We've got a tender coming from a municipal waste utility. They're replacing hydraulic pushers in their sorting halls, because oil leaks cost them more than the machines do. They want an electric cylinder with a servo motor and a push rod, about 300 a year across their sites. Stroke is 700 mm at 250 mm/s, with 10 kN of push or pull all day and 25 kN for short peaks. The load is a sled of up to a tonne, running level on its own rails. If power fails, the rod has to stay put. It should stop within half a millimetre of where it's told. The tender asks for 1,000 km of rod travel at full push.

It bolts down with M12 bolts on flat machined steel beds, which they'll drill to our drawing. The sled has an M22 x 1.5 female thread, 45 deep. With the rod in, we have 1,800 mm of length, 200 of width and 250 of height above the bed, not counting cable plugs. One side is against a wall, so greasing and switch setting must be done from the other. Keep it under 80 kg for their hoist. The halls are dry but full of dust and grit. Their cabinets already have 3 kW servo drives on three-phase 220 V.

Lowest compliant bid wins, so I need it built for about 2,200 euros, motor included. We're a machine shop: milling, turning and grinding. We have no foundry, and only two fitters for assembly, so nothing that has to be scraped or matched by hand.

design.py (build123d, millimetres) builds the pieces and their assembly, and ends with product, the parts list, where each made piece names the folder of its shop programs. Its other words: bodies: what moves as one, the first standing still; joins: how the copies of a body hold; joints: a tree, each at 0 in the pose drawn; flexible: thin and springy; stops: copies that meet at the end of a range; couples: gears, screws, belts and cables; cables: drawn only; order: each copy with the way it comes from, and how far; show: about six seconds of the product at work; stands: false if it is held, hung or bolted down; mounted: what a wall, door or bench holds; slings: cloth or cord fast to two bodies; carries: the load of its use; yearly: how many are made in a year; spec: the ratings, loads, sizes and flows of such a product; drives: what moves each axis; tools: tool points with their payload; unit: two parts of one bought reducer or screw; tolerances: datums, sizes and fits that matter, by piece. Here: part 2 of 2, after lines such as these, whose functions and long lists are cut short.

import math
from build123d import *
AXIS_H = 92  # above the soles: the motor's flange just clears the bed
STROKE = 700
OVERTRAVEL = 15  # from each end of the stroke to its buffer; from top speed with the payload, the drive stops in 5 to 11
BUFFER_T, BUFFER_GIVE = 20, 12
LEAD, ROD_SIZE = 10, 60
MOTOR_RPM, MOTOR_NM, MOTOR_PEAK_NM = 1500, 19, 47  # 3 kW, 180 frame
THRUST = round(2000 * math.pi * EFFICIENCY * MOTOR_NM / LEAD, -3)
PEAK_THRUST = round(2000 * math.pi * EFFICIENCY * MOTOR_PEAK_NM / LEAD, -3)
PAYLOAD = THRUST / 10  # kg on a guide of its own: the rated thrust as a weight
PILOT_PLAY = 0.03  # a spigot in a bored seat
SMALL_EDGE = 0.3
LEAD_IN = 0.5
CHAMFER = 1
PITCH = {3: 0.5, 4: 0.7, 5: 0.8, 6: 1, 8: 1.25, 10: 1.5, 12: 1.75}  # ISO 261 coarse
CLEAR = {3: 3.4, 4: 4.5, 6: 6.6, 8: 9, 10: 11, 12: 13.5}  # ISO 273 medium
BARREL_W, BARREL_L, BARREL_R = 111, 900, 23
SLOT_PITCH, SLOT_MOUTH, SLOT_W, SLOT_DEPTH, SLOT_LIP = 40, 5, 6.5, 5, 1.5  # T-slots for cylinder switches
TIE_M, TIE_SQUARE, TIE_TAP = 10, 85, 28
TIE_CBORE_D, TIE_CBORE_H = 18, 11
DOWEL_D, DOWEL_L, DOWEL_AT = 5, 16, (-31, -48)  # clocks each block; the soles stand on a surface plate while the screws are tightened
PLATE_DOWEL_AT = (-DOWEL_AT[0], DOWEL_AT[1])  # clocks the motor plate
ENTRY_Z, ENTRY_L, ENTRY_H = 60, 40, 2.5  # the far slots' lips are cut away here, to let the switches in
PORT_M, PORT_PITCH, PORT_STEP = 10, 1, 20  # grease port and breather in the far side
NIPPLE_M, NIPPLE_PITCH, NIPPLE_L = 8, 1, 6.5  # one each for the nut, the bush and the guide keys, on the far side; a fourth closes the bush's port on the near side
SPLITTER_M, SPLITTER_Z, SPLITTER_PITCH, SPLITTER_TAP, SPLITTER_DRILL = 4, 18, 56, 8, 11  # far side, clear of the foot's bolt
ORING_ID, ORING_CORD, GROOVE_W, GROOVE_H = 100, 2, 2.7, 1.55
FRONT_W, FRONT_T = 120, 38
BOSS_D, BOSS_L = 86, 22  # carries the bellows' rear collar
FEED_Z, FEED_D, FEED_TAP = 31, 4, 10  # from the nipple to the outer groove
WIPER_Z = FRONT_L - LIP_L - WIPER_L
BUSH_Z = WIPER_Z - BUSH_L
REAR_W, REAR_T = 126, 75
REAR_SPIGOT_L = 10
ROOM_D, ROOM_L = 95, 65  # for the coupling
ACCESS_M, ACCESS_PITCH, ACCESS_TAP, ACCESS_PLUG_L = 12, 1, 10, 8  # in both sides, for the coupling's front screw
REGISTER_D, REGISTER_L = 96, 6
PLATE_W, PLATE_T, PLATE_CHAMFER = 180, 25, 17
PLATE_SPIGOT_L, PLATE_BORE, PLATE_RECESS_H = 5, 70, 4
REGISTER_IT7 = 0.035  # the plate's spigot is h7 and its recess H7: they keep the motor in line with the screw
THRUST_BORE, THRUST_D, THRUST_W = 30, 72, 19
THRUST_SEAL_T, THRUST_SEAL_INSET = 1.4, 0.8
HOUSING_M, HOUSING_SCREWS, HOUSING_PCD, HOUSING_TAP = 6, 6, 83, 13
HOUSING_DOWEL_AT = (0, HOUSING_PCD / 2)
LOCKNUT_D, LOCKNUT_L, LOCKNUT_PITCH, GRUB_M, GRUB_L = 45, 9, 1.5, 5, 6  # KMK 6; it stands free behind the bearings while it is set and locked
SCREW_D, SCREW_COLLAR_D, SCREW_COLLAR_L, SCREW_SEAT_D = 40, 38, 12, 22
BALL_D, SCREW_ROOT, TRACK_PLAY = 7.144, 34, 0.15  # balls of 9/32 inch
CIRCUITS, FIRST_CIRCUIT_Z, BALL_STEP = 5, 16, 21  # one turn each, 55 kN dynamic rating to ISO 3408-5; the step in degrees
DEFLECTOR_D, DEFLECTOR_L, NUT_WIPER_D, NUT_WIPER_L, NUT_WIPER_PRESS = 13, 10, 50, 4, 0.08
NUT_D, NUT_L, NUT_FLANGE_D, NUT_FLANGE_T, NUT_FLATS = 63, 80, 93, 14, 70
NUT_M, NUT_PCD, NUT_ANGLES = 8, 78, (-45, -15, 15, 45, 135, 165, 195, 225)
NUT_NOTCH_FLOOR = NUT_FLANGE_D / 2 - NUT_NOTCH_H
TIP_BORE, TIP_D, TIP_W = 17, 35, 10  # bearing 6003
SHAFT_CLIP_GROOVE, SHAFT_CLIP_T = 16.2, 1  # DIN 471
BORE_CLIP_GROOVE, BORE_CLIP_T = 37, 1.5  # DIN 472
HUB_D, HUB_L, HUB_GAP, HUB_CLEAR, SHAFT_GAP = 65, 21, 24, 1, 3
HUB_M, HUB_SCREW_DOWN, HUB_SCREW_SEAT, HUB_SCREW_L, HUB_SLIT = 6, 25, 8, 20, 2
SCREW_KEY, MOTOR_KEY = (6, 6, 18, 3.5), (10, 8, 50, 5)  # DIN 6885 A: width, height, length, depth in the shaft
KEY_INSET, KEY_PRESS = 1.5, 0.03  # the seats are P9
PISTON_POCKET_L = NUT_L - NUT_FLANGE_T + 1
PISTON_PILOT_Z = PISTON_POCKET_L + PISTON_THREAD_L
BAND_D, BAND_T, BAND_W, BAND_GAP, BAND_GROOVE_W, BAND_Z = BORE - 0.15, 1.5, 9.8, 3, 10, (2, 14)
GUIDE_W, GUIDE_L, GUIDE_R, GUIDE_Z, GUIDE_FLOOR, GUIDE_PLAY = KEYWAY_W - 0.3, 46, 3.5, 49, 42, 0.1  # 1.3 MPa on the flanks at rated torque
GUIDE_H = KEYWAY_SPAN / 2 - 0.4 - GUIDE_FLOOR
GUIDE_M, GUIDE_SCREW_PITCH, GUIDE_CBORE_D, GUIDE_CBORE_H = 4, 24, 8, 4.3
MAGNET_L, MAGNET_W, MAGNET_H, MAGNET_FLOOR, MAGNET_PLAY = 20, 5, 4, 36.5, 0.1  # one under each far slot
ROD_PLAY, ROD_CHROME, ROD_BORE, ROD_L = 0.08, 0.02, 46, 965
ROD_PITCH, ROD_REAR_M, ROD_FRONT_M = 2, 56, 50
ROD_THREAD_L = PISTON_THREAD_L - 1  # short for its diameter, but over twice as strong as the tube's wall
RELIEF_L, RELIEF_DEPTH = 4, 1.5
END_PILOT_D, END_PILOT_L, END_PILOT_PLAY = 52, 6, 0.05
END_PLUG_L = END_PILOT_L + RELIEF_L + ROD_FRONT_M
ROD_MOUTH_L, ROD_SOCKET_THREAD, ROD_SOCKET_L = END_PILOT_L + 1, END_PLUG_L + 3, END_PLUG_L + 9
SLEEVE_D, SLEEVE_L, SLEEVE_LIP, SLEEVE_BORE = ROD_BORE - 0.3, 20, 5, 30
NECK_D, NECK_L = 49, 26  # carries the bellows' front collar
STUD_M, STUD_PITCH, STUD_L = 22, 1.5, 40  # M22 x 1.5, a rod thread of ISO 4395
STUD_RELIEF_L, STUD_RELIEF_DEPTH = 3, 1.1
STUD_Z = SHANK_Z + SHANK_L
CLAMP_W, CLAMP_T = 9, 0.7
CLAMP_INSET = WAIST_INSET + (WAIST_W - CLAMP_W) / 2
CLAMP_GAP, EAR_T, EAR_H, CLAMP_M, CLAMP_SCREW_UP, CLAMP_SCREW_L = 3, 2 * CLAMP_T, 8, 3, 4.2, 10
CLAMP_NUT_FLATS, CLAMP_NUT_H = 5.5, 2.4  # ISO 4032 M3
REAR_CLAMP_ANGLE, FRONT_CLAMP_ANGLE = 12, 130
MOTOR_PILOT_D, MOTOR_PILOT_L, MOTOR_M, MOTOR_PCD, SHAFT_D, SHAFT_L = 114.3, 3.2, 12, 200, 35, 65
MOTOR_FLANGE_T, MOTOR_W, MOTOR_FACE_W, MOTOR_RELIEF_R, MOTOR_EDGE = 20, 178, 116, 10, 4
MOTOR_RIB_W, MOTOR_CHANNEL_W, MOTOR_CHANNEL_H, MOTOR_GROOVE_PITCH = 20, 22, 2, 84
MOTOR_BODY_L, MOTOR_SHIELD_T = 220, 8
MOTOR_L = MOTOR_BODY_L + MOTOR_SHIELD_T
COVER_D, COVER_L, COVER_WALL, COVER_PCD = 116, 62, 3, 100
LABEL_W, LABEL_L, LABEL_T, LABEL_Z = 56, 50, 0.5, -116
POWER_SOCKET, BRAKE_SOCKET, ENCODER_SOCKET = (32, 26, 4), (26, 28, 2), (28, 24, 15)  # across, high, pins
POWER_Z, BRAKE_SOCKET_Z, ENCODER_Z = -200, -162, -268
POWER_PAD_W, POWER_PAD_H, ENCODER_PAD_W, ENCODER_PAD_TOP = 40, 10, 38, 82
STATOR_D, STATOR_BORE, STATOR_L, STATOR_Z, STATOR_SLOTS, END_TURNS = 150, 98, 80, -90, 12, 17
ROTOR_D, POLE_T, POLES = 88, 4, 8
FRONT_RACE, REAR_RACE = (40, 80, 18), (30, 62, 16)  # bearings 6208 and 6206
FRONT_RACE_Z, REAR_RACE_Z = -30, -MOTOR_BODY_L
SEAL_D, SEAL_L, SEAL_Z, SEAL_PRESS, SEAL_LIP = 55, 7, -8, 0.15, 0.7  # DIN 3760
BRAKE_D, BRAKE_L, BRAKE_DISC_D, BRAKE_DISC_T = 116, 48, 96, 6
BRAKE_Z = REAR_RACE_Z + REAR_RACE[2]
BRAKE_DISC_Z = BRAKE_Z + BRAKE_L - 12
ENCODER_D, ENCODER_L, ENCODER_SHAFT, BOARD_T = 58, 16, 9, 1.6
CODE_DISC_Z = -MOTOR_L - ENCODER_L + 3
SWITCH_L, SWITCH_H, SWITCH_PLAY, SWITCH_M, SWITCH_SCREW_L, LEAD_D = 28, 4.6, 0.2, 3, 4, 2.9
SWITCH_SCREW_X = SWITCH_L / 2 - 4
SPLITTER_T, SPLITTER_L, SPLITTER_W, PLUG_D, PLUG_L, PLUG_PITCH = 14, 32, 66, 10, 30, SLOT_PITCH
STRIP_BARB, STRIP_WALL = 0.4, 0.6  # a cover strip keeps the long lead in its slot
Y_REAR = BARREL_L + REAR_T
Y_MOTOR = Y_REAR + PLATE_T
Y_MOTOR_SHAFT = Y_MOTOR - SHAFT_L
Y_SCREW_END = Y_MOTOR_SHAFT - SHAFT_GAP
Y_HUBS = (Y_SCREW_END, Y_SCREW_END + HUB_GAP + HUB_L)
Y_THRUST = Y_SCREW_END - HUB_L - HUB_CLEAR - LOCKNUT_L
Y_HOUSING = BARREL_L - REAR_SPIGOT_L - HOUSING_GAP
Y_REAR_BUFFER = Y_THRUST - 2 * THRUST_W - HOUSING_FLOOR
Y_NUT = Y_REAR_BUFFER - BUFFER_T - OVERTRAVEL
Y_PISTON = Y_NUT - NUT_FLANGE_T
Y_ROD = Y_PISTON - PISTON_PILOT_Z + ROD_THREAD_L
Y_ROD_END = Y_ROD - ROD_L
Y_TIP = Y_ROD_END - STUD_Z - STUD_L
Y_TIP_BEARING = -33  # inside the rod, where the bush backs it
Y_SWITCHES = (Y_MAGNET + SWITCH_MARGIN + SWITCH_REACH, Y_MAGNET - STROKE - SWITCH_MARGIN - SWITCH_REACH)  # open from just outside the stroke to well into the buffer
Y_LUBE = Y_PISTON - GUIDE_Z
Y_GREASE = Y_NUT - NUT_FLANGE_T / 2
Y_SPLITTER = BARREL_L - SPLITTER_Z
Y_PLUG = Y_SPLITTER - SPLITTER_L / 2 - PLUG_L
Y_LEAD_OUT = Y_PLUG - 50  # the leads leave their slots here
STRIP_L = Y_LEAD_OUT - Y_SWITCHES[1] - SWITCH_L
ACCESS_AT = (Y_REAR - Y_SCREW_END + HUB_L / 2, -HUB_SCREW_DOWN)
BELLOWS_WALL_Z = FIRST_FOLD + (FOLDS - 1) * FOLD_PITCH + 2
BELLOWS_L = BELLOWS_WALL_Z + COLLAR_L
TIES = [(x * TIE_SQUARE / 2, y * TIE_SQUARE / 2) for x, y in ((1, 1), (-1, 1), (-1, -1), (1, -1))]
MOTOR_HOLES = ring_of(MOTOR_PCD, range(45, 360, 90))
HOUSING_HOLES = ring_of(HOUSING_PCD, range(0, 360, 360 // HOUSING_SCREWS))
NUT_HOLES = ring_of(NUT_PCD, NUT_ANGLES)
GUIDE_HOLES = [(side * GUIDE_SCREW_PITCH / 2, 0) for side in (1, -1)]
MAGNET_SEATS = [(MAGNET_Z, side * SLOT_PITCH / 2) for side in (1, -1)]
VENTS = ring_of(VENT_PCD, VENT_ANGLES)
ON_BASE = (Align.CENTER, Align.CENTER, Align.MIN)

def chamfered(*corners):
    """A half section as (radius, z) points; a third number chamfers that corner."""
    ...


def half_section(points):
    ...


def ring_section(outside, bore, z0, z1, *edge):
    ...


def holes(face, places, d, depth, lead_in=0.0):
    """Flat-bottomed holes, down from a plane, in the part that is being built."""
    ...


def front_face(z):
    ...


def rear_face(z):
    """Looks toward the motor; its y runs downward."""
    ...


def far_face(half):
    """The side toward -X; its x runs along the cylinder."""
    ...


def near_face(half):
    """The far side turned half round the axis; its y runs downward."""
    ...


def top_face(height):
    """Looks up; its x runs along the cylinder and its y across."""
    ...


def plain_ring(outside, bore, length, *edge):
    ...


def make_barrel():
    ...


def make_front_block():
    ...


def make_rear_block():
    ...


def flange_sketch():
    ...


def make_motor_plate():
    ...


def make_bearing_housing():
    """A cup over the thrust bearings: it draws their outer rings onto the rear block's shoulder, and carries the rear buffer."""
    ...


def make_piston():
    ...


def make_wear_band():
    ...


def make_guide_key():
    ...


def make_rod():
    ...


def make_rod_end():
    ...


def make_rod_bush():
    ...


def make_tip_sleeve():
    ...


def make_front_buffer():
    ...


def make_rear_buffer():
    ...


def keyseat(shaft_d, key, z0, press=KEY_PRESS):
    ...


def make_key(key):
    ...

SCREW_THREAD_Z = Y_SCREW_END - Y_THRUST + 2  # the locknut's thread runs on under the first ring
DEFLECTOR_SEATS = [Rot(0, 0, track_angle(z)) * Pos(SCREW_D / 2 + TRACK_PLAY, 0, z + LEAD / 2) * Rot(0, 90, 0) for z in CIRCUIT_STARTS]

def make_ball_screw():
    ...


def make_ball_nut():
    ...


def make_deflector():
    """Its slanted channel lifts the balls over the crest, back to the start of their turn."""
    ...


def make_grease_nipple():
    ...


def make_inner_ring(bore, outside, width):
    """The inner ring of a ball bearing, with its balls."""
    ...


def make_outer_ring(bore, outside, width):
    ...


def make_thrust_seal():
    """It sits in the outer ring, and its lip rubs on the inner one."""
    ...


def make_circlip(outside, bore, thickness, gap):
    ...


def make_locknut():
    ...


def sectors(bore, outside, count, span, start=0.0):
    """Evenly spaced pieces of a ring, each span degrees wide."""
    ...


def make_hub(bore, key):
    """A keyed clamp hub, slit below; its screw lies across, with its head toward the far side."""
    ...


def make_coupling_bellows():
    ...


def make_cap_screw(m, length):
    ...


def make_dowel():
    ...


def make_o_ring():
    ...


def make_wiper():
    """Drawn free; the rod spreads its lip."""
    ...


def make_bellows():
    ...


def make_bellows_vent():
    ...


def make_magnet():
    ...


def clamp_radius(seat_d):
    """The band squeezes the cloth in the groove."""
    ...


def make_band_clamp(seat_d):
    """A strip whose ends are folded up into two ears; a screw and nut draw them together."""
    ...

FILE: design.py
def make_clamp_nut():
    with BuildPart() as nut:
        with BuildSketch():
            RegularPolygon(CLAMP_NUT_FLATS / 2, 6, major_radius=False)
            Circle(CLAMP_M / 2, mode=Mode.SUBTRACT)
        extrude(amount=CLAMP_NUT_H)
    return nut.part


def make_port_fitting(breather):
    """A hexagon screw plug, or a breather with a sintered disc."""
    with BuildPart() as plug:
        Cylinder(PORT_M / 2, 6, align=(Align.CENTER, Align.CENTER, Align.MAX))
        with BuildSketch():
            RegularPolygon(6.5, 6, major_radius=False)
        extrude(amount=4)
        if breather:
            with Locations((0, 0, 4)):
                Cone(5.5, 4.5, 3, align=ON_BASE)
            holes(rear_face(-6), [(0, 0)], 6, 11)
    return plug.part


def make_switch():
    """z = 0 is the slot's floor: the set screw bears on it, and lifts the shoulders against the lips."""
    with BuildPart() as switch:
        with Locations((0, 0, SLOT_DEPTH - SLOT_LIP)):
            Box(SWITCH_L, SLOT_W - 2 * SWITCH_PLAY, SLOT_DEPTH - SLOT_LIP - SWITCH_PLAY, align=(Align.CENTER, Align.CENTER, Align.MAX))
        chamfer(switch.edges().filter_by(Axis.X), SMALL_EDGE)
        with Locations((0, 0, SWITCH_PLAY)):
            Box(SWITCH_L, SLOT_MOUTH - SWITCH_PLAY, SWITCH_H, align=ON_BASE)
        holes(front_face(SLOT_DEPTH), [(SWITCH_SCREW_X, 0)], SWITCH_M, SLOT_DEPTH)
    return switch.part


def make_set_screw(m, length):
    with BuildPart() as screw:
        revolve(half_section(chamfered((0, -length), (m / 2, -length, LEAD_IN), (m / 2, 0), (0, 0))), Axis.Z)
        with BuildSketch():
            RegularPolygon(m / 4, 6, major_radius=False)
        extrude(amount=-length / 2, mode=Mode.SUBTRACT)
    return screw.part


def make_cover_strip():
    """y = 0 is the barrel's face; two barbs catch behind the slot's lips."""
    mouth, foot = SLOT_MOUTH / 2, -SLOT_LIP - 2 * STRIP_BARB
    side = [(mouth, 0), (mouth, -SLOT_LIP), (mouth + STRIP_BARB, -SLOT_LIP), (mouth - STRIP_WALL, foot), (mouth - STRIP_WALL, -2 * STRIP_WALL)]
    with BuildPart() as strip:
        with BuildSketch():
            Polygon(*side, *[(-x, y) for x, y in reversed(side)], align=None)
        extrude(amount=STRIP_L, dir=(0, 0, 1))
    return strip.part


def make_plug():
    with BuildPart() as plug:
        revolve(half_section(chamfered((0, -6), (4, -6), (4, 0), (PLUG_D / 2, 0), (PLUG_D / 2, PLUG_L * 0.6, LEAD_IN), (3.5, PLUG_L * 0.6), (2.5, PLUG_L), (0, PLUG_L))), Axis.Z)
    return plug.part


def make_splitter():
    """Two M8 sockets toward the switches, one M12 connector outward."""
    with BuildPart() as splitter:
        with BuildSketch():
            RectangleRounded(SPLITTER_L, SPLITTER_W, 3)
        extrude(amount=SPLITTER_T)
        Cylinder(6, SPLITTER_T + 12, align=ON_BASE)
        holes(front_face(SPLITTER_T + 12), [(0, 0)], 8.5, 9)
        holes(front_face(SPLITTER_T), [(0, side * SPLITTER_PITCH / 2) for side in (1, -1)], CLEAR[SPLITTER_M], SPLITTER_T)
        holes(Plane.YZ.offset(SPLITTER_L / 2), [(side * PLUG_PITCH / 2, SPLITTER_T / 2) for side in (1, -1)], 8, 7)
    return splitter.part


# ---------------------------------------------------------------- bought: the servo motor, its flange's face on z = 0
def motor_sketch(ribs):
    """A square with its corners relieved for the bolts."""
    half, face = MOTOR_W / 2, MOTOR_FACE_W / 2
    with BuildSketch() as outline:
        Rectangle(MOTOR_W, MOTOR_FACE_W)
        Rectangle(MOTOR_FACE_W, MOTOR_W)
        fillet([v for v in outline.vertices() if max(abs(v.X), abs(v.Y)) < face + 1], MOTOR_RELIEF_R)
        chamfer([v for v in outline.vertices() if max(abs(v.X), abs(v.Y)) > half - 1], MOTOR_EDGE)
        if ribs:
            with GridLocations(MOTOR_W, MOTOR_RIB_W + MOTOR_CHANNEL_W, 2, 2):
                RectangleRounded(2 * MOTOR_CHANNEL_H, MOTOR_CHANNEL_W, MOTOR_CHANNEL_H * 0.9, mode=Mode.SUBTRACT)
            with GridLocations(MOTOR_GROOVE_PITCH, MOTOR_W, 2, 2):
                RegularPolygon(MOTOR_CHANNEL_H, 4, mode=Mode.SUBTRACT)
    return outline.sketch


def make_motor_flange():
    pilot = (MOTOR_PILOT_D - PILOT_PLAY) / 2
    with BuildPart() as flange:
        extrude(flange_sketch(), -MOTOR_FLANGE_T)
        chamfer(flange.faces().sort_by(Axis.Z)[-1].edges(), CHAMFER)
        revolve(half_section(chamfered((0, FRONT_RACE_Z), (FRONT_RACE[1] / 2 + 6, FRONT_RACE_Z), (FRONT_RACE[1] / 2 + 6, -MOTOR_FLANGE_T), (pilot, -MOTOR_FLANGE_T), (pilot, MOTOR_PILOT_L, LEAD_IN), (0, MOTOR_PILOT_L))), Axis.Z)
        holes(front_face(MOTOR_PILOT_L), [(0, 0)], SEAL_D, MOTOR_PILOT_L - SEAL_Z)
        holes(front_face(0), [(0, 0)], SEAL_D - 4, MOTOR_FLANGE_T)
        holes(rear_face(FRONT_RACE_Z), [(0, 0)], FRONT_RACE[1], FRONT_RACE[2])
        holes(front_face(0), MOTOR_HOLES, CLEAR[MOTOR_M], MOTOR_FLANGE_T)
    return flange.part


def make_shaft_seal():
    """Its lip is drawn free; the shaft spreads it."""
    case, shaft = SEAL_D / 2 + SEAL_PRESS, FRONT_RACE[0] / 2
    with BuildPart() as seal:
        revolve(half_section([(case - 2, 0), (case, 0), (case, SEAL_L), (shaft + 1, SEAL_L), (shaft + 1, SEAL_L / 2), (shaft - SEAL_LIP, 2), (shaft + 1, 0.5),
                              (shaft + 2.5, 0.5), (shaft + 2.5, SEAL_L - 2), (case - 2, SEAL_L - 2)]), Axis.Z)
    return seal.part


def make_motor_housing():
    top = top_face(MOTOR_W / 2)
    with BuildPart() as housing:
        extrude(Pos(0, 0, -MOTOR_BODY_L) * motor_sketch(True), MOTOR_BODY_L - MOTOR_FLANGE_T)
        with BuildSketch(top), Locations((POWER_Z, 0)):
            RectangleRounded(POWER_PAD_W, POWER_PAD_W, 4)
        extrude(amount=POWER_PAD_H)
        holes(front_face(0), [(0, 0)], STATOR_D, MOTOR_BODY_L)
        holes(top.offset(POWER_PAD_H), [(POWER_Z, 0)], POWER_SOCKET[0] - 6, MOTOR_W / 2)
        holes(top, [(BRAKE_SOCKET_Z, 0)], BRAKE_SOCKET[0] - 6, MOTOR_W / 2)
    return housing.part


def make_motor_shield():
    with BuildPart() as shield:
        extrude(Pos(0, 0, -MOTOR_L) * motor_sketch(False), MOTOR_SHIELD_T)
        chamfer(shield.faces().sort_by(Axis.Z)[0].edges(), 2 * CHAMFER)
        revolve(half_section(ring_section(BRAKE_D - 20, REAR_RACE[1], REAR_RACE_Z, BRAKE_Z)), Axis.Z)
        holes(front_face(-MOTOR_BODY_L), [(0, 0)], REAR_RACE[1] - 10, MOTOR_SHIELD_T)
        with Locations(rear_face(-MOTOR_L)), PolarLocations(0, 4), Locations((MOTOR_W / 2 - 12, MOTOR_FACE_W / 2 - 14)):  # heads of the tie screws
            Cylinder(5, 6, align=ON_BASE)
            with Locations((0, 0, 3)):
                Cylinder(2.5, 3, align=ON_BASE, mode=Mode.SUBTRACT)
    return shield.part


def make_encoder_cover():
    end = -MOTOR_L - COVER_L
    with BuildPart() as cover:
        revolve(half_section([(0, end), (COVER_D / 2, end), (COVER_D / 2, -MOTOR_L), (0, -MOTOR_L)]), Axis.Z)
        fillet(cover.faces().sort_by(Axis.Z)[0].edges(), COVER_WALL)
        with BuildSketch(top_face(0)), Locations((ENCODER_Z, 0)):
            RectangleRounded(ENCODER_PAD_W, ENCODER_PAD_W, 4)
        extrude(amount=ENCODER_PAD_TOP)
        holes(front_face(-MOTOR_L), [(0, 0)], COVER_D - 2 * COVER_WALL, COVER_L - COVER_WALL)
        holes(top_face(ENCODER_PAD_TOP), [(ENCODER_Z, 0)], ENCODER_SOCKET[0] - 6, ENCODER_PAD_TOP)
        with Locations(rear_face(end)), PolarLocations(COVER_PCD / 2, 4, 45):  # heads of the cover's screws
            Cylinder(3.5, 2.5, align=ON_BASE)
    return cover.part


def make_socket(across, high, pins):
    """A keyed round socket on a square flange."""
    with BuildPart() as socket:
        with BuildSketch():
            RectangleRounded(across * 1.25, across * 1.25, across / 8)
        extrude(amount=3)
        Cylinder(across / 2, high, align=ON_BASE)
        holes(front_face(high), [(0, 0)], across - 4, high / 2)
        with Locations((across / 2 - 2, 0, high / 2)):
            Box(2, 2, high / 2, align=ON_BASE)
        with Locations((0, 0, high / 2)), PolarLocations(across / 4, pins, 45):
            Cylinder(1.5 if pins == 4 else 0.6, high / 2 - 3, align=ON_BASE)
    return socket.part


def make_rating_plate():
    with BuildPart() as plate:
        with BuildSketch():
            RectangleRounded(LABEL_L, LABEL_W, 3)
        extrude(amount=LABEL_T)
    return plate.part


def stator_slots():
    return Pos(0, 0, STATOR_Z - STATOR_L / 2) * sectors(STATOR_BORE + 6, STATOR_D - 18, STATOR_SLOTS, 180 / STATOR_SLOTS)


def make_stator():
    with BuildPart() as stator:
        revolve(half_section(ring_section(STATOR_D, STATOR_BORE, STATOR_Z - STATOR_L / 2, STATOR_Z + STATOR_L / 2)), Axis.Z)
        extrude(stator_slots(), STATOR_L, mode=Mode.SUBTRACT)
    return stator.part


def make_windings():
    with BuildPart() as windings:
        extrude(stator_slots(), STATOR_L)
        for z in (STATOR_Z + STATOR_L / 2, STATOR_Z - STATOR_L / 2 - END_TURNS):
            revolve(half_section(ring_section(STATOR_D - 10, STATOR_BORE + 2, z, z + END_TURNS, 2)), Axis.Z)
    return windings.part


def make_rotor():
    front, rear, core = FRONT_RACE[0] / 2, REAR_RACE[0] / 2, ROTOR_D / 2
    z0, z1, seat, end = STATOR_Z - STATOR_L / 2, STATOR_Z + STATOR_L / 2, REAR_RACE_Z + REAR_RACE[2], CODE_DISC_Z
    with BuildPart() as rotor:
        revolve(half_section(chamfered(
            (0, end), (ENCODER_SHAFT / 2, end), (ENCODER_SHAFT / 2, REAR_RACE_Z), (rear, REAR_RACE_Z), (rear, seat), (rear + 3, seat), (rear + 3, z0), (core, z0), (core, z1),
            (front + 4, z1), (front + 4, FRONT_RACE_Z), (front, FRONT_RACE_Z), (front, 0), (SHAFT_D / 2, 0), (SHAFT_D / 2, SHAFT_L, CHAMFER), (0, SHAFT_L))), Axis.Z)
        extrude(Pos(0, 0, z0) * sectors(ROTOR_D - 2, ROTOR_D + 2 * POLE_T, POLES, 300 / POLES), STATOR_L)  # the magnets
        extrude(keyseat(SHAFT_D, MOTOR_KEY, SHAFT_L - KEY_INSET - MOTOR_KEY[2]), MOTOR_KEY[1], mode=Mode.SUBTRACT)
    return rotor.part


def make_brake():
    """Coil body, armature and pressure plate round the friction disc."""
    with BuildPart() as brake:
        revolve(half_section(ring_section(BRAKE_D, REAR_RACE[1] + 2, BRAKE_Z, BRAKE_Z + BRAKE_L)), Axis.Z)
        revolve(half_section(ring_section(BRAKE_DISC_D + 4, REAR_RACE[0], BRAKE_DISC_Z - 0.2, BRAKE_DISC_Z + BRAKE_DISC_T + 0.2)), Axis.Z, mode=Mode.SUBTRACT)
    return brake.part


def make_encoder_board():
    with BuildPart() as board:
        Cylinder(ENCODER_D / 2, BOARD_T, align=(Align.CENTER, Align.CENTER, Align.MAX))
        with Locations((14, 0, 0)):  # the optical sensor
            Box(7, 7, 2, align=ON_BASE)
        with Locations((0, -6, -BOARD_T - 1.5)):  # its processor
            Box(10, 10, 1.5, align=ON_BASE)
        with Locations((0, 16, -BOARD_T - 6)):  # the lead's header
            Box(14, 5, 6, align=ON_BASE)
    return board.part


# ---------------------------------------------------------------- assembly
def at(y, turn=0.0):
    """On the axis at y, with +Z toward the rod's tip."""
    return Pos(0, y, AXIS_H) * Rot(90, 0, 0) * Rot(0, 0, turn)


def bolt_circle(y, places, heads_forward):
    return [at(y) * Pos(*p) * Rot(0 if heads_forward else 180, 0, 0) for p in places]


def far_side(half, y, up=0.0):
    return at(y) * far_face(half).location * Pos(0, up)


if __name__ == "__main__":
    motor = at(Y_MOTOR)
    motor_top = motor * top_face(MOTOR_W / 2).location
    guide_seats = [at(Y_PISTON - GUIDE_Z, turn) * top_face(GUIDE_FLOOR).location for turn in (0, 180)]
    hubs = [at(y) for y in Y_HUBS]
    clamps = [at(-FRONT_T - CLAMP_INSET, REAR_CLAMP_ANGLE), at(-FRONT_T - BELLOWS_L + CLAMP_INSET + CLAMP_W, FRONT_CLAMP_ANGLE)]
    ears = [p * top_face(CLAMP_GAP / 2 + EAR_T).location * Pos(CLAMP_W / 2, clamp_radius(seat) + CLAMP_SCREW_UP) for p, seat in zip(clamps, (BOSS_D, NECK_D))]
    switches = [far_side(BARREL_W / 2 - SLOT_DEPTH, y, side * SLOT_PITCH / 2) for y, side in zip(Y_SWITCHES, (1, -1))]
    splitter = far_side(BARREL_W / 2, Y_SPLITTER)
    nipples = [far_side(seat, y) for seat, y in ((NUT_NOTCH_FLOOR, Y_GREASE), (FRONT_W / 2, -FEED_Z), (BARREL_W / 2, Y_LUBE))]
    nipples.append(at(-FEED_Z) * near_face(FRONT_W / 2).location)
    dowels = [(0, DOWEL_AT), (BARREL_L, DOWEL_AT), (Y_REAR, PLATE_DOWEL_AT), (BARREL_L - REAR_SPIGOT_L, HOUSING_DOWEL_AT)]
    thrust_size = (THRUST_BORE, THRUST_D, THRUST_W)
    thrust_places = [at(Y_THRUST), at(Y_THRUST - THRUST_W)]
    assembly = Compound(children=[
        at(BARREL_L) * make_barrel(),  # Barrel-1
        at(0) * make_front_block(),  # Front block-1
        at(Y_REAR) * make_rear_block(),  # Rear block-1
        at(Y_MOTOR) * make_motor_plate(),  # Motor plate-1
        at(Y_HOUSING) * make_bearing_housing(),  # Bearing housing-1
        at(Y_REAR_BUFFER) * make_rear_buffer(),  # Rear buffer-1
        at(BUFFER_T - BUSH_Z) * make_front_buffer(),  # Front buffer-1
        at(-BUSH_Z) * make_rod_bush(),  # Rod bush-1
        at(-WIPER_Z) * make_wiper(),  # Rod wiper-1
        *[at(y) * make_o_ring() for y in (-GROOVE_H / 2, BARREL_L + GROOVE_H / 2)],  # O-ring
        *[at(y + DOWEL_L / 2) * Pos(*place) * make_dowel() for y, place in dowels],  # Dowel
        *[p * make_cap_screw(TIE_M, 50) for p in bolt_circle(TIE_CBORE_H - FRONT_T, TIES, True)],  # Front screw
        *[p * make_cap_screw(TIE_M, 110) for p in bolt_circle(Y_MOTOR - PLATE_RECESS_H - TIE_CBORE_H, TIES, False)],  # Rear screw
        *[p * make_cap_screw(HOUSING_M, 30) for p in bolt_circle(Y_REAR - ROOM_L, HOUSING_HOLES, False)],  # Housing screw
        *[p * make_cap_screw(MOTOR_M, 40) for p in bolt_circle(Y_MOTOR + MOTOR_FLANGE_T, MOTOR_HOLES, False)],  # Motor screw
        far_side(BARREL_W / 2, Y_GREASE) * make_port_fitting(False),  # Grease plug-1
        far_side(BARREL_W / 2, Y_GREASE + PORT_STEP) * make_port_fitting(True),  # Breather-1
        *[at(Y_REAR) * face(REAR_W / 2).location * Pos(*ACCESS_AT) * make_set_screw(ACCESS_M, ACCESS_PLUG_L) for face in (far_face, near_face)],  # Access plug
        at(Y_SCREW_END) * make_ball_screw(),  # Ball screw-1
        *[p * make_inner_ring(*thrust_size) for p in thrust_places],  # Thrust inner ring
        *[p * make_outer_ring(*thrust_size) for p in thrust_places],  # Thrust outer ring
        *[p * Pos(0, 0, z) * make_thrust_seal() for p in thrust_places for z in (THRUST_SEAL_INSET, THRUST_W - THRUST_SEAL_INSET - THRUST_SEAL_T)],  # Thrust seal
        at(Y_THRUST + LOCKNUT_L) * make_locknut(),  # Locknut-1
        at(Y_THRUST + LOCKNUT_L / 2) * top_face(THRUST_BORE / 2 + GRUB_L).location * make_set_screw(GRUB_M, GRUB_L),  # Locking screw-1
        at(Y_SCREW_END - KEY_INSET) * Pos(0, SCREW_SEAT_D / 2 - SCREW_KEY[3]) * make_key(SCREW_KEY),  # Screw key-1
        at(Y_MOTOR_SHAFT + KEY_INSET + MOTOR_KEY[2]) * Pos(0, SHAFT_D / 2 - MOTOR_KEY[3]) * make_key(MOTOR_KEY),  # Motor key-1
        hubs[0] * make_hub(SCREW_SEAT_D, SCREW_KEY),  # Screw hub-1
        hubs[1] * make_hub(SHAFT_D, MOTOR_KEY),  # Motor hub-1
        *[p * far_face(HUB_SCREW_SEAT).location * Pos(HUB_L / 2, -HUB_SCREW_DOWN) * make_cap_screw(HUB_M, HUB_SCREW_L) for p in hubs],  # Hub screw
        at(Y_SCREW_END + HUB_GAP) * make_coupling_bellows(),  # Coupling bellows-1
        at(Y_TIP_BEARING) * plain_ring(22.8, TIP_BORE, TIP_W),  # Tip inner ring-1
        at(Y_TIP_BEARING) * plain_ring(TIP_D, 23, TIP_W, SMALL_EDGE),  # Tip outer ring-1
        at(Y_TIP_BEARING + SLEEVE_LIP) * make_tip_sleeve(),  # Tip sleeve-1
        at(Y_TIP_BEARING - TIP_W) * make_circlip(21, SHAFT_CLIP_GROOVE, SHAFT_CLIP_T, 3),  # Shaft circlip-1
        at(Y_TIP_BEARING - TIP_W) * make_circlip(BORE_CLIP_GROOVE, 31, BORE_CLIP_T, 8),  # Bore circlip-1
        at(Y_NUT) * make_ball_nut(),  # Ball nut-1
        *[at(Y_NUT) * seat * make_deflector() for seat in DEFLECTOR_SEATS],  # Ball deflector
        *[at(Y_NUT - z) * plain_ring(NUT_WIPER_D + NUT_WIPER_PRESS, SCREW_D + 2 * TRACK_PLAY, NUT_WIPER_L) for z in (0, NUT_L - NUT_WIPER_L)],  # Nut wiper
        *[p * make_grease_nipple() for p in nipples],  # Grease nipple
        at(Y_PISTON) * make_piston(),  # Piston-1
        *[p * make_cap_screw(NUT_M, 30) for p in bolt_circle(Y_NUT, NUT_HOLES, False)],  # Nut screw
        *[at(Y_PISTON - z - (BAND_GROOVE_W - BAND_W) / 2, 90) * make_wear_band() for z in BAND_Z],  # Wear band
        *[p * make_guide_key() for p in guide_seats],  # Guide key
        *[p * Pos(*hole, GUIDE_H - GUIDE_CBORE_H) * make_cap_screw(GUIDE_M, 12) for p in guide_seats for hole in GUIDE_HOLES],  # Key screw
        *[at(Y_PISTON) * far_face(MAGNET_FLOOR).location * Pos(*seat) * make_magnet() for seat in MAGNET_SEATS],  # Magnet
        at(Y_ROD) * make_rod(),  # Rod-1
        at(Y_ROD_END) * make_rod_end(),  # Rod end-1
        at(-FRONT_T) * make_bellows(),  # Bellows-1
        *[at(-FRONT_T - BELLOWS_WALL_Z) * Pos(*place) * make_bellows_vent() for place in VENTS],  # Bellows vent
        clamps[0] * make_band_clamp(BOSS_D),  # Rear clamp-1
        clamps[1] * make_band_clamp(NECK_D),  # Front clamp-1
        *[p * make_cap_screw(CLAMP_M, CLAMP_SCREW_L) for p in ears],  # Clamp screw
        *[p * Pos(0, 0, -CLAMP_GAP - 2 * EAR_T - CLAMP_NUT_H) * make_clamp_nut() for p in ears],  # Clamp nut
        *[p * make_switch() for p in switches],  # Limit switch
        *[p * Pos(SWITCH_SCREW_X, 0, SWITCH_SCREW_L) * make_set_screw(SWITCH_M, SWITCH_SCREW_L) for p in switches],  # Switch screw
        at(Y_LEAD_OUT) * Pos(-BARREL_W / 2, -SLOT_PITCH / 2) * Rot(0, 0, 90) * make_cover_strip(),  # Cover strip-1
        splitter * make_splitter(),  # Splitter-1
        *[splitter * Pos(0, side * SPLITTER_PITCH / 2, SPLITTER_T) * make_cap_screw(SPLITTER_M, 20) for side in (1, -1)],  # Splitter screw
        *[at(Y_SPLITTER - SPLITTER_L / 2) * Pos(-(BARREL_W + SPLITTER_T) / 2, side * PLUG_PITCH / 2) * make_plug() for side in (1, -1)],  # Switch plug
        motor * make_motor_flange(),  # Motor flange-1
        motor * make_motor_housing(),  # Motor housing-1
        motor * make_motor_shield(),  # Motor shield-1
        motor * make_encoder_cover(),  # Encoder cover-1
        motor * make_stator(),  # Motor stator-1
        motor * make_windings(),  # Motor windings-1
        motor * make_rotor(),  # Motor rotor-1
        motor * Pos(0, 0, SEAL_Z) * make_shaft_seal(),  # Motor seal-1
        motor * Pos(0, 0, FRONT_RACE_Z) * make_inner_ring(*FRONT_RACE),  # Motor front inner ring-1
        motor * Pos(0, 0, FRONT_RACE_Z) * make_outer_ring(*FRONT_RACE),  # Motor front outer ring-1
        motor * Pos(0, 0, REAR_RACE_Z) * make_inner_ring(*REAR_RACE),  # Motor rear inner ring-1
        motor * Pos(0, 0, REAR_RACE_Z) * make_outer_ring(*REAR_RACE),  # Motor rear outer ring-1
        motor * make_brake(),  # Brake-1
        motor * Pos(0, 0, BRAKE_DISC_Z) * plain_ring(BRAKE_DISC_D, REAR_RACE[0] + 6, BRAKE_DISC_T),  # Brake disc-1
        motor * Pos(0, 0, -MOTOR_L - ENCODER_L) * plain_ring(ENCODER_D, ENCODER_D - 6, ENCODER_L),  # Encoder body-1
        motor * Pos(0, 0, CODE_DISC_Z) * plain_ring(ENCODER_D - 10, ENCODER_SHAFT, 1.5),  # Encoder disc-1
        motor * Pos(0, 0, -MOTOR_L - ENCODER_L) * make_encoder_board(),  # Encoder board-1
        motor_top * Pos(POWER_Z, 0, POWER_PAD_H) * make_socket(*POWER_SOCKET),  # Power socket-1
        motor_top * Pos(BRAKE_SOCKET_Z, 0) * make_socket(*BRAKE_SOCKET),  # Brake socket-1
        motor * top_face(ENCODER_PAD_TOP).location * Pos(ENCODER_Z, 0) * make_socket(*ENCODER_SOCKET),  # Encoder socket-1
        motor_top * Pos(LABEL_Z, 0) * make_rating_plate(),  # Rating plate-1
    ])


# ---------------------------------------------------------------- product
def copies(name, count):
    return [f"{name}-{k + 1}" for k in range(count)]


def thread(male, d, pitch, start, end):
    """Along the piece's axis if start and end are numbers."""
    point = lambda p: list(p) if isinstance(p, tuple) else [0, 0, p]
    return {"male": male, "d": d, "pitch": pitch, "from": point(start), "to": point(end)}


def made(name, material, finish, *threads, **more):
    return {name: {"folder": name.lower().replace(" ", "_"), "material": material, "finish": finish, **({"threads": list(threads)} if threads else {}), **more}}


def motor_part(material, finish, grams):
    return {"bought": MOTOR, "material": material, "finish": finish, "grams": grams}


def wire(d, finish, *way):
    """Each step is (x, y, height above the axis, direction)."""
    return {"d": d, "finish": finish, "through": [["frame", [x, y, AXIS_H + z], list(direction)] for x, y, z, direction in way]}


def put(names, way, travel):
    return {"put": [names] if isinstance(names, str) else names, "from": list(way), "travel": travel}


MOTOR = "AC servo motor 180 frame 220 V 3000 W 19 N m 1500 rpm with 24 V 50 N m brake and 17-bit encoder"
BALL_SCREW = "ball screw 40 x 10 class 7 with flanged five-circuit nut, Ca 55 kN, and machined ends"
THRUST_BEARING = "angular contact bearing 7306 B-2RS 30 x 72 x 19, sealed, greased for life, matched in DB pairs for light preload"
COUPLING = "metal bellows coupling 60 N m, 65 x 66, with keyed clamp hubs, bores 22 and 35"
BELLOWS = "sewn rod bellows 98 x 66 with collars and two filter vents, 760 travel"
SWITCH = "magnetic cylinder switch 24 V 100 mA PNP normally closed, with lead and M8 plug"
FRONT, REAR, UP, DOWN, FAR, NEAR = (0, -1, 0), (0, 1, 0), (0, 0, 1), (0, 0, -1), (-1, 0, 0), (1, 0, 0)
BALL_NUT = ["Ball nut-1", *copies("Ball deflector", CIRCUITS), *copies("Nut wiper", 2)]
THRUST_BEARINGS = [[f"Thrust inner ring-{k}", f"Thrust outer ring-{k}", f"Thrust seal-{2 * k - 1}", f"Thrust seal-{2 * k}"] for k in (1, 2)]
COUPLING_PARTS = ["Screw hub-1", "Coupling bellows-1", "Motor hub-1"]
MOTOR_TURNING = ["Motor rotor-1", "Motor front inner ring-1", "Motor rear inner ring-1", "Brake disc-1", "Encoder disc-1"]
MOTOR_STANDING = ["Motor flange-1", "Motor housing-1", "Motor shield-1", "Encoder cover-1", "Motor stator-1", "Motor windings-1", "Motor seal-1", "Motor front outer ring-1",
                  "Motor rear outer ring-1", "Brake-1", "Encoder body-1", "Encoder board-1", "Power socket-1", "Brake socket-1", "Encoder socket-1", "Rating plate-1"]
MOTOR_TOP, WIRE_RING = MOTOR_W / 2, (BRAKE_D + STATOR_D) / 4
Y_POWER, Y_WINDINGS = Y_MOTOR - POWER_Z, Y_MOTOR - STATOR_Z + STATOR_L / 2 + END_TURNS
X_SLOT, X_PLUG = SLOT_DEPTH - BARREL_W / 2 - LEAD_D / 2 - 0.3, -(BARREL_W + SPLITTER_T) / 2

product = {
    "name": "Servo electric cylinder 111 x 700, in line, on feet, with bellows",
    "yearly": 300,
    "pieces": {
        **made("Barrel", "aluminium 6063-T6", "aluminium"),
        **made("Front block", "steel C45", "blackened steel"),
        **made("Rear block", "steel C45", "blackened steel"),
        **made("Motor plate", "aluminium 6061-T6", "black anodised"),
        **made("Bearing housing", "steel C45", "blackened steel"),
        **made("Piston", "aluminium 7075-T6", "aluminium", thread(False, ROD_REAR_M, ROD_PITCH, PISTON_POCKET_L, PISTON_PILOT_Z)),
        **made("Wear band", "acetal (POM)", "white plastic", flexible=True),
        **made("Guide key", "phosphor bronze", "bronze"),

        **made("Rod", "steel C45", "chrome", thread(True, ROD_REAR_M, ROD_PITCH, 0, ROD_THREAD_L - RELIEF_L), thread(False, ROD_FRONT_M, ROD_PITCH, ROD_L - ROD_MOUTH_L, ROD_L - ROD_SOCKET_THREAD)),
        **made("Rod end", "alloy steel 42CrMo4", "zinc steel", thread(True, ROD_FRONT_M, ROD_PITCH, -END_PLUG_L, -END_PILOT_L - RELIEF_L), thread(True, STUD_M, STUD_PITCH, STUD_Z + STUD_RELIEF_L, STUD_Z + STUD_L)),
        **made("Rod bush", "phosphor bronze", "bronze"),
        **made("Tip sleeve", "acetal (POM)", "white plastic"),
        **made("Front buffer", "TPU", "#d9a521 rubber"),  # both buffers are of cast polyurethane, 90 Shore A
        **made("Rear buffer", "TPU", "#d9a521 rubber"),
        "Ball screw": {"bought": BALL_SCREW, "material": "bearing steel 100Cr6", "finish": "steel", "grams": 7740, "threads": [thread(True, THRUST_BORE, LOCKNUT_PITCH, HUB_L, SCREW_THREAD_Z)]},
        "Ball nut": {"bought": BALL_SCREW, "material": "case-hardening steel 16MnCr5", "finish": "steel", "grams": 1310,
                     "threads": [thread(False, NIPPLE_M, NIPPLE_PITCH, (-NUT_NOTCH_FLOOR, 0, NUT_FLANGE_T / 2), (NIPPLE_L + 2 - NUT_NOTCH_FLOOR, 0, NUT_FLANGE_T / 2))]},
        "Ball deflector": {"bought": BALL_SCREW, "material": "PA6", "finish": "#d9a521 plastic", "grams": 1},
        "Nut wiper": {"bought": BALL_SCREW, "material": "PA6", "finish": "white plastic", "grams": 3},
        "Grease nipple": {"bought": "flush grease nipple DIN 3405 M8 x 1", "material": "brass", "finish": "brass", "grams": 2.7, "threads": [thread(True, NIPPLE_M, NIPPLE_PITCH, 0, -NIPPLE_L)]},
        "Thrust inner ring": {"bought": THRUST_BEARING, "material": "bearing steel 100Cr6", "finish": "steel", "grams": 180},
        "Thrust outer ring": {"bought": THRUST_BEARING, "material": "bearing steel 100Cr6", "finish": "steel", "grams": 160},
        "Thrust seal": {"bought": THRUST_BEARING, "material": "rubber NBR", "finish": "black rubber", "grams": 2},
        "Locknut": {"bought": "locknut KMK 6, M30 x 1.5", "material": "steel", "finish": "blackened steel", "grams": 60,
                    "threads": [thread(False, THRUST_BORE, LOCKNUT_PITCH, 0, LOCKNUT_L), thread(False, GRUB_M, PITCH[GRUB_M], (0, LOCKNUT_D / 2, LOCKNUT_L / 2), (0, THRUST_BORE / 2, LOCKNUT_L / 2))]},
        "Locking screw": {"bought": f"ISO4026 M{GRUB_M}x{GRUB_L}"},  # it comes with the nut and bears on a threaded pad
        "Tip inner ring": {"bought": "BEARING 6003"},
        "Tip outer ring": {"bought": "BEARING 6003"},
        "Shaft circlip": {"bought": "circlip DIN 471 17 x 1", "material": "spring steel", "finish": "blackened steel", "grams": 1, "flexible": True},
        "Bore circlip": {"bought": "circlip DIN 472 35 x 1.5", "material": "spring steel", "finish": "blackened steel", "grams": 3, "flexible": True},
        "Screw key": {"bought": "parallel key DIN 6885 A 6 x 6 x 18", "material": "steel", "finish": "steel", "grams": 5},
        "Motor key": {"bought": "parallel key DIN 6885 A 10 x 8 x 50", "material": "steel", "finish": "steel", "grams": 30},
        **{name: {"bought": COUPLING, "material": "aluminium", "finish": "aluminium", "grams": grams,
                  "threads": [thread(False, HUB_M, PITCH[HUB_M], (HUB_SLIT / 2, -HUB_SCREW_DOWN, HUB_L / 2), (HUB_SCREW_L, -HUB_SCREW_DOWN, HUB_L / 2))]}
           for name, grams in (("Screw hub", 160), ("Motor hub", 125))},
        "Coupling bellows": {"bought": COUPLING, "material": "stainless steel 304", "finish": "stainless steel", "grams": 50},
        "Rod wiper": {"bought": "polyurethane rod wiper DHS 60 x 68 x 5", "material": "TPU", "finish": "#1f5fa8 rubber", "grams": 5},
        "O-ring": {"bought": f"O-ring {ORING_ID} x {ORING_CORD} NBR 70", "material": "rubber NBR", "finish": "black rubber", "grams": 1.3},  # round as sold; drawn as it lies in its groove
        "Magnet": {"bought": f"bar magnet {MAGNET_L} x {MAGNET_W} x {MAGNET_H} N42, poles at its ends", "material": "NdFeB", "finish": "chrome", "grams": 3},
        "Bellows": {"bought": BELLOWS, "material": "fabric", "finish": "black rubber", "grams": 280},
        "Bellows vent": {"bought": BELLOWS, "material": "brass", "finish": "black paint", "grams": 1.5},
        **{name: {"bought": f"hose clamp {seat} x {CLAMP_W} with ears", "material": "stainless steel 304", "finish": "stainless steel", "grams": grams, "flexible": True}
           for name, seat, grams in (("Rear clamp", BOSS_D, 15), ("Front clamp", NECK_D, 9))},
        "Clamp screw": {"bought": "ISO4762 M3x10", "finish": "stainless steel"},
        "Clamp nut": {"bought": "ISO4032 M3", "finish": "stainless steel"},
        "Grease plug": {"bought": "screw plug M10 x 1", "material": "steel", "finish": "zinc steel", "grams": 8, "threads": [thread(True, PORT_M, PORT_PITCH, 0, -6)]},
        "Breather": {"bought": "sintered breather M10 x 1", "material": "brass", "finish": "brass", "grams": 8, "threads": [thread(True, PORT_M, PORT_PITCH, 0, -6)]},
        "Access plug": {"bought": "socket screw plug DIN 906 M12 x 1", "material": "steel", "finish": "blackened steel", "grams": 6, "threads": [thread(True, ACCESS_M, ACCESS_PITCH, 0, -ACCESS_PLUG_L)]},
        "Dowel": {"bought": f"ISO2338 {DOWEL_D}x{DOWEL_L}"},
        "Front screw": {"bought": "ISO4762 M10x50", "finish": "blackened steel"},
        "Rear screw": {"bought": "ISO4762 M10x110", "finish": "blackened steel"},
        "Housing screw": {"bought": "ISO4762 M6x30", "finish": "blackened steel"},
        "Motor screw": {"bought": "ISO4762 M12x40", "finish": "blackened steel"},
        "Nut screw": {"bought": "ISO4762 M8x30", "finish": "blackened steel"},
        "Hub screw": {"bought": "ISO4762 M6x20", "finish": "blackened steel"},
        "Key screw": {"bought": "ISO4762 M4x12", "finish": "blackened steel"},
        "Splitter screw": {"bought": "ISO4762 M4x20"},
        "Limit switch": {"bought": SWITCH, "material": "PA6", "finish": "black plastic", "grams": 2,
                         "threads": [thread(False, SWITCH_M, PITCH[SWITCH_M], (SWITCH_SCREW_X, 0, SWITCH_PLAY), (SWITCH_SCREW_X, 0, SWITCH_PLAY + SWITCH_H))]},
        "Cover strip": {"bought": "slot cover strip for a 5 mm slot, cut to length", "material": "TPU", "finish": "dark grey rubber", "grams": 6},
        "Switch screw": {"bought": "ISO4026 M3x4"},
        "Switch plug": {"bought": "moulded M8 plug, 3 pins, keyed, 24 V", "material": "PA6", "finish": "black plastic", "grams": 6, "threads": [thread(True, 8, 1, 0, -6)]},
        "Splitter": {"bought": "sensor splitter connector, M12 to 2 x M8, 24 V 2 A", "material": "PA6", "finish": "dark grey plastic", "grams": 45,
                     "threads": [thread(False, 8, 1, (SPLITTER_L / 2, y, SPLITTER_T / 2), (SPLITTER_L / 2 - 7, y, SPLITTER_T / 2)) for y in (PLUG_PITCH / 2, -PLUG_PITCH / 2)]},
        "Motor flange": motor_part("aluminium", "black paint", 1550),
        "Motor housing": motor_part("aluminium", "black paint", 3600),
        "Motor shield": motor_part("aluminium", "black paint", 750),
        "Encoder cover": motor_part("aluminium", "black paint", 330),
        "Motor stator": motor_part("electrical steel M270-35A", "steel", 4400),
        "Motor windings": motor_part("copper", "copper", 2700),
        "Motor rotor": motor_part("steel", "steel", 5500),
        "Motor seal": motor_part("rubber NBR", "black rubber", 12),
        "Motor front inner ring": motor_part("steel", "steel", 200),
        "Motor front outer ring": motor_part("steel", "steel", 170),
        "Motor rear inner ring": motor_part("steel", "steel", 110),
        "Motor rear outer ring": motor_part("steel", "steel", 90),
        "Brake": motor_part("steel", "zinc steel", 2400),
        "Brake disc": motor_part("steel", "#6b4a2b paint", 200),
        "Encoder body": motor_part("aluminium", "aluminium", 25),
        "Encoder disc": motor_part("glass", "clear", 7),
        "Encoder board": motor_part("FR4", "#1d6b34 plastic", 12),
        "Power socket": motor_part("aluminium", "black paint", 45),
        "Brake socket": motor_part("aluminium", "black paint", 30),
        "Encoder socket": motor_part("aluminium", "black paint", 35),
        "Rating plate": motor_part("aluminium", "aluminium", 4),
    },
    "bodies": {
        "frame": ["Barrel-1"],
        "screw": ["Ball screw-1", *copies("Thrust inner ring", 2), "Locknut-1", "Locking screw-1", "Screw key-1", *COUPLING_PARTS, "Motor key-1",
                  *copies("Hub screw", 2), *MOTOR_TURNING, "Tip inner ring-1", "Shaft circlip-1"],
        "tip support": ["Tip sleeve-1", "Tip outer ring-1", "Bore circlip-1"],
        "rod": ["Rod-1", "Rod end-1", "Piston-1", *BALL_NUT, "Grease nipple-1", *copies("Nut screw", len(NUT_HOLES)), *copies("Wear band", 2), *copies("Guide key", 2),
                *copies("Key screw", 4), *copies("Magnet", 2), *copies("Bellows vent", 2), "Front clamp-1", "Clamp screw-2", "Clamp nut-2"],
    },
    # Every screw is set with medium thread-locking compound.
    "joins": [
        ["Rod-1", "Piston-1", "glue"], ["Rod end-1", "Rod-1", "glue"],  # tightened on their flats, with locking compound in their threads
        ["Cover strip-1", "Barrel-1", "snap"],
        ["Rod bush-1", "Front block-1", "press"], ["Rod wiper-1", "Front block-1", "press"],
        ["Front buffer-1", "Front block-1", "glue"], ["Rear buffer-1", "Bearing housing-1", "glue"], *[[magnet, "Piston-1", "glue"] for magnet in copies("Magnet", 2)],
        ["Dowel-1", "Front block-1", "press"], *[[dowel, "Rear block-1", "press"] for dowel in copies("Dowel", 4)[1:]],
        ["Screw hub-1", "Ball screw-1", "clamp"], ["Motor hub-1", "Motor rotor-1", "clamp"],
        *[[ring, "Ball screw-1", "press"] for ring in copies("Thrust inner ring", 2)],  # and clamped by the locknut
        ["Screw key-1", "Ball screw-1", "press"], ["Motor key-1", "Motor rotor-1", "press"],
        *[[wiper, "Ball nut-1", "press"] for wiper in copies("Nut wiper", 2)],  # held as the nut's maker holds them, by a bead or grub screws
        *[[vent, "Bellows-1", "crimp"] for vent in copies("Bellows vent", 2)],
        ["Rear clamp-1", "Bellows-1", "clamp"], ["Front clamp-1", "Bellows-1", "clamp"],
    ],
    "joints": [
        {"name": "stroke", "type": "slide", "on": "frame", "moves": "rod", "at": [0, 0, AXIS_H], "axis": FRONT, "range": [-OVERTRAVEL, STROKE + OVERTRAVEL]},
        {"name": "screw", "type": "hinge", "on": "frame", "moves": "screw", "at": [0, Y_THRUST - THRUST_W, AXIS_H], "axis": REAR},
        {"name": "tip bearing", "type": "hinge", "on": "screw", "moves": "tip support", "at": [0, Y_TIP_BEARING - TIP_W / 2, AXIS_H], "axis": REAR},
    ],
    "stops": [{"joint": "stroke", "at": -OVERTRAVEL, "between": ["Ball nut-1", "Rear buffer-1"]}, {"joint": "stroke", "at": STROKE + OVERTRAVEL, "between": ["Piston-1", "Front buffer-1"]}],
    "couples": [{"follows": "screw", "drive": "stroke", "ratio": 360 / LEAD, "between": ["Ball screw-1", "Ball nut-1"], "unit": True}],  # the motor turns the screw, and the rod follows
    "slings": [["Bellows-1", "frame", "rod"]],
    "drives": [{"joint": "stroke", "by": ["Motor stator-1", "Motor rotor-1"], "rated": THRUST, "peak": PEAK_THRUST, "speed": MOTOR_RPM * LEAD / 60, "brake": True}],
    "tools": [{"on": "Rod end-1", "at": [0, Y_TIP, AXIS_H], "payload_kg": PAYLOAD}],  # pushed along the rod, which bears none of its weight sideways
    "carries": [{"on": ["Rod end-1"], "newtons": THRUST, "way": REAR}],
    # Electrics. The servo drive, contactor and stop button stand in a cabinet of their own; the stop button opens the contactor and drops the brake.
    # A breaker in the cabinet guards the supply, and the drive's thermal model guards the motor against overload.
    #   3 x 220 V, 12 A rated, 30 A peak, from the drive: Power socket (4 pins, 35 A) -> U, V, W (2.5 mm2) -> Motor windings; earth -> Motor shield
    #   24 V, 2.1 A, from the drive's brake relay: Brake socket (2 pins) -> two leads -> Brake
    #   5 V, 0.2 A and serial data, from the drive's encoder input: Encoder socket (15 pins) -> shielded lead -> Encoder board
    #   24 V, 0.1 A, to the drive's two limit inputs: Splitter (M12) -> Switch plugs (M8) -> three-core leads in the far slots -> Limit switches
    "cables": [
        *[wire(3, colour, (x, Y_POWER, MOTOR_TOP + POWER_PAD_H, DOWN), (x, Y_POWER, WIRE_RING + 12, DOWN), (x, Y_POWER - 12, WIRE_RING, FRONT), (x, Y_WINDINGS, WIRE_RING - 1, FRONT))
          for x, colour in ((-8, "red plastic"), (-4.5, "blue plastic"), (4.5, "black plastic"))],
        wire(3, "#9bb52a plastic", (8, Y_POWER, MOTOR_TOP + POWER_PAD_H, DOWN), (8, Y_POWER, WIRE_RING + 12, DOWN), (8, Y_POWER + 12, WIRE_RING, REAR), (8, Y_MOTOR + MOTOR_BODY_L, WIRE_RING, REAR)),
        *[wire(1.6, "white plastic", (x, Y_MOTOR - BRAKE_SOCKET_Z, MOTOR_TOP, DOWN), (x, Y_MOTOR - BRAKE_SOCKET_Z, BRAKE_D / 2, DOWN)) for x in (-1.2, 1.2)],
        wire(4, "grey plastic", (0, Y_MOTOR - ENCODER_Z, ENCODER_PAD_TOP, DOWN), (0, Y_MOTOR - ENCODER_Z, 31, DOWN), (0, Y_MOTOR + MOTOR_L + ENCODER_L + BOARD_T + 6, 16, FRONT)),
        *[wire(LEAD_D, "dark grey plastic", (X_SLOT, y + SWITCH_L / 2, z, REAR), (X_SLOT, Y_LEAD_OUT, z, REAR), (X_PLUG, Y_PLUG - 10, z, REAR), (X_PLUG, Y_PLUG, z, REAR))
          for y, z in zip(Y_SWITCHES, (SLOT_PITCH / 2, -SLOT_PITCH / 2))],
    ],
    "order": [
        {"put": ["Rear block-1"]},
        put(["Dowel-2", "Dowel-4"], FRONT, 30), put("Dowel-3", REAR, 30), put("O-ring-2", FRONT, 30),
        {"group": "thrust bearing", "steps": [
            {"put": ["Bearing housing-1"]}, put(THRUST_BEARINGS[1], REAR, 40), put(THRUST_BEARINGS[0], REAR, 20), put("Rear buffer-1", FRONT, 20)]},
        {"group": "spindle", "steps": [
            {"put": ["Ball screw-1", *BALL_NUT]}, put("Grease nipple-1", FAR, 20),
            {"group": "piston", "steps": [
                {"put": ["Piston-1"]}, put("Wear band-2", FRONT, 100), put("Wear band-1", REAR, 30), put("Guide key-1", UP, 20), put(copies("Key screw", 4)[:2], UP, 20),
                put("Guide key-2", DOWN, 20), put(copies("Key screw", 4)[2:], DOWN, 20), put(copies("Magnet", 2), FAR, 20)]},
            put("@piston", FRONT, 880), put(copies("Nut screw", len(NUT_HOLES)), REAR, 40),
            put("@thrust bearing", REAR, 110), put("Locknut-1", REAR, 50), put("Locking screw-1", UP, 20), put("Screw key-1", UP, 20),
            {"group": "tip support", "steps": [{"put": ["Tip sleeve-1"]}, put(["Tip inner ring-1", "Tip outer ring-1"], FRONT, 25), put("Bore circlip-1", FRONT, 15)]},
            put("@tip support", FRONT, 30), put("Shaft circlip-1", FRONT, 15)]},
        put("@spindle", FRONT, 80), put(copies("Housing screw", HOUSING_SCREWS), REAR, 160),
        put("Rod-1", FRONT, 810), put("Barrel-1", FRONT, 1150),  # the nut is held by its flats; the rod's flats then turn the keys into line with the keyways
        put("Motor plate-1", REAR, 30), put(copies("Rear screw", 4), REAR, 140),
        {"group": "front", "steps": [
            {"put": ["Front block-1"]}, put("Rod wiper-1", REAR, 80), put("Rod bush-1", REAR, 70), put("Front buffer-1", REAR, 40),
            put("Dowel-1", REAR, 20), put("O-ring-1", REAR, 20), put("Grease nipple-2", FAR, 20), put("Grease nipple-4", NEAR, 20)]},
        put("@front", FRONT, 260), put(copies("Front screw", 4), FRONT, 70),
        {"group": "motor", "steps": [{"put": MOTOR_STANDING + MOTOR_TURNING}, put("Motor key-1", UP, 20), put(COUPLING_PARTS, FRONT, 60), put("Hub screw-2", FAR, 40)]},
        put("@motor", REAR, 100), put(copies("Motor screw", 4), REAR, 270), put("Hub screw-1", FAR, 80), put("Access plug-1", FAR, 20), put("Access plug-2", NEAR, 20),
        put("Rod end-1", FRONT, 70), put("Rear clamp-1", FRONT, 290), put(["Bellows-1", *copies("Bellows vent", 2)], FRONT, 290), put("Front clamp-1", FRONT, 80),
        *[put(copy, (-side * math.sin(math.radians(a)), 0, side * math.cos(math.radians(a))), 20) for name, side in (("Clamp screw", 1), ("Clamp nut", -1))
          for copy, a in zip(copies(name, 2), (REAR_CLAMP_ANGLE, FRONT_CLAMP_ANGLE))],
        put(["Grease plug-1", "Breather-1", "Grease nipple-3"], FAR, 20), put("Splitter-1", FAR, 20), put(copies("Splitter screw", 2), FAR, 40),
        *[{"put": [switch], "path": [[0, BARREL_L - ENTRY_Z - y, 0], [-20, 0, 0]]} for switch, y in zip(copies("Limit switch", 2), Y_SWITCHES)],
        put(copies("Switch screw", 2), FAR, 10), put(copies("Switch plug", 2), FRONT, 20), put("Cover strip-1", FAR, 10),
    ],
    "show": [{"move": {"stroke": place, "tip bearing": -place * 360 / LEAD}, "seconds": 3, "steady": True} for place in (STROKE, 0)],
    "spec": {
        "grams": 67000,
        "volts": 220, "watts": 3000,
        "loads": [{"on": "Rod end-1", "newtons": PEAK_THRUST, "way": REAR, "at": [0, Y_TIP, AXIS_H]}],
    },
    "tolerances": {"Motor plate": {"features": [
        {"at": [(REGISTER_D - PILOT_PLAY) / 2, 0, PLATE_T + PLATE_SPIGOT_L / 2], "size": [PILOT_PLAY - REGISTER_IT7, PILOT_PLAY]},
        {"at": [MOTOR_PILOT_D / 2, 0, PLATE_RECESS_H / 2], "size": "H7"}]}},
    "stands": False, "mounted": ["Front block-1", "Rear block-1"],
}
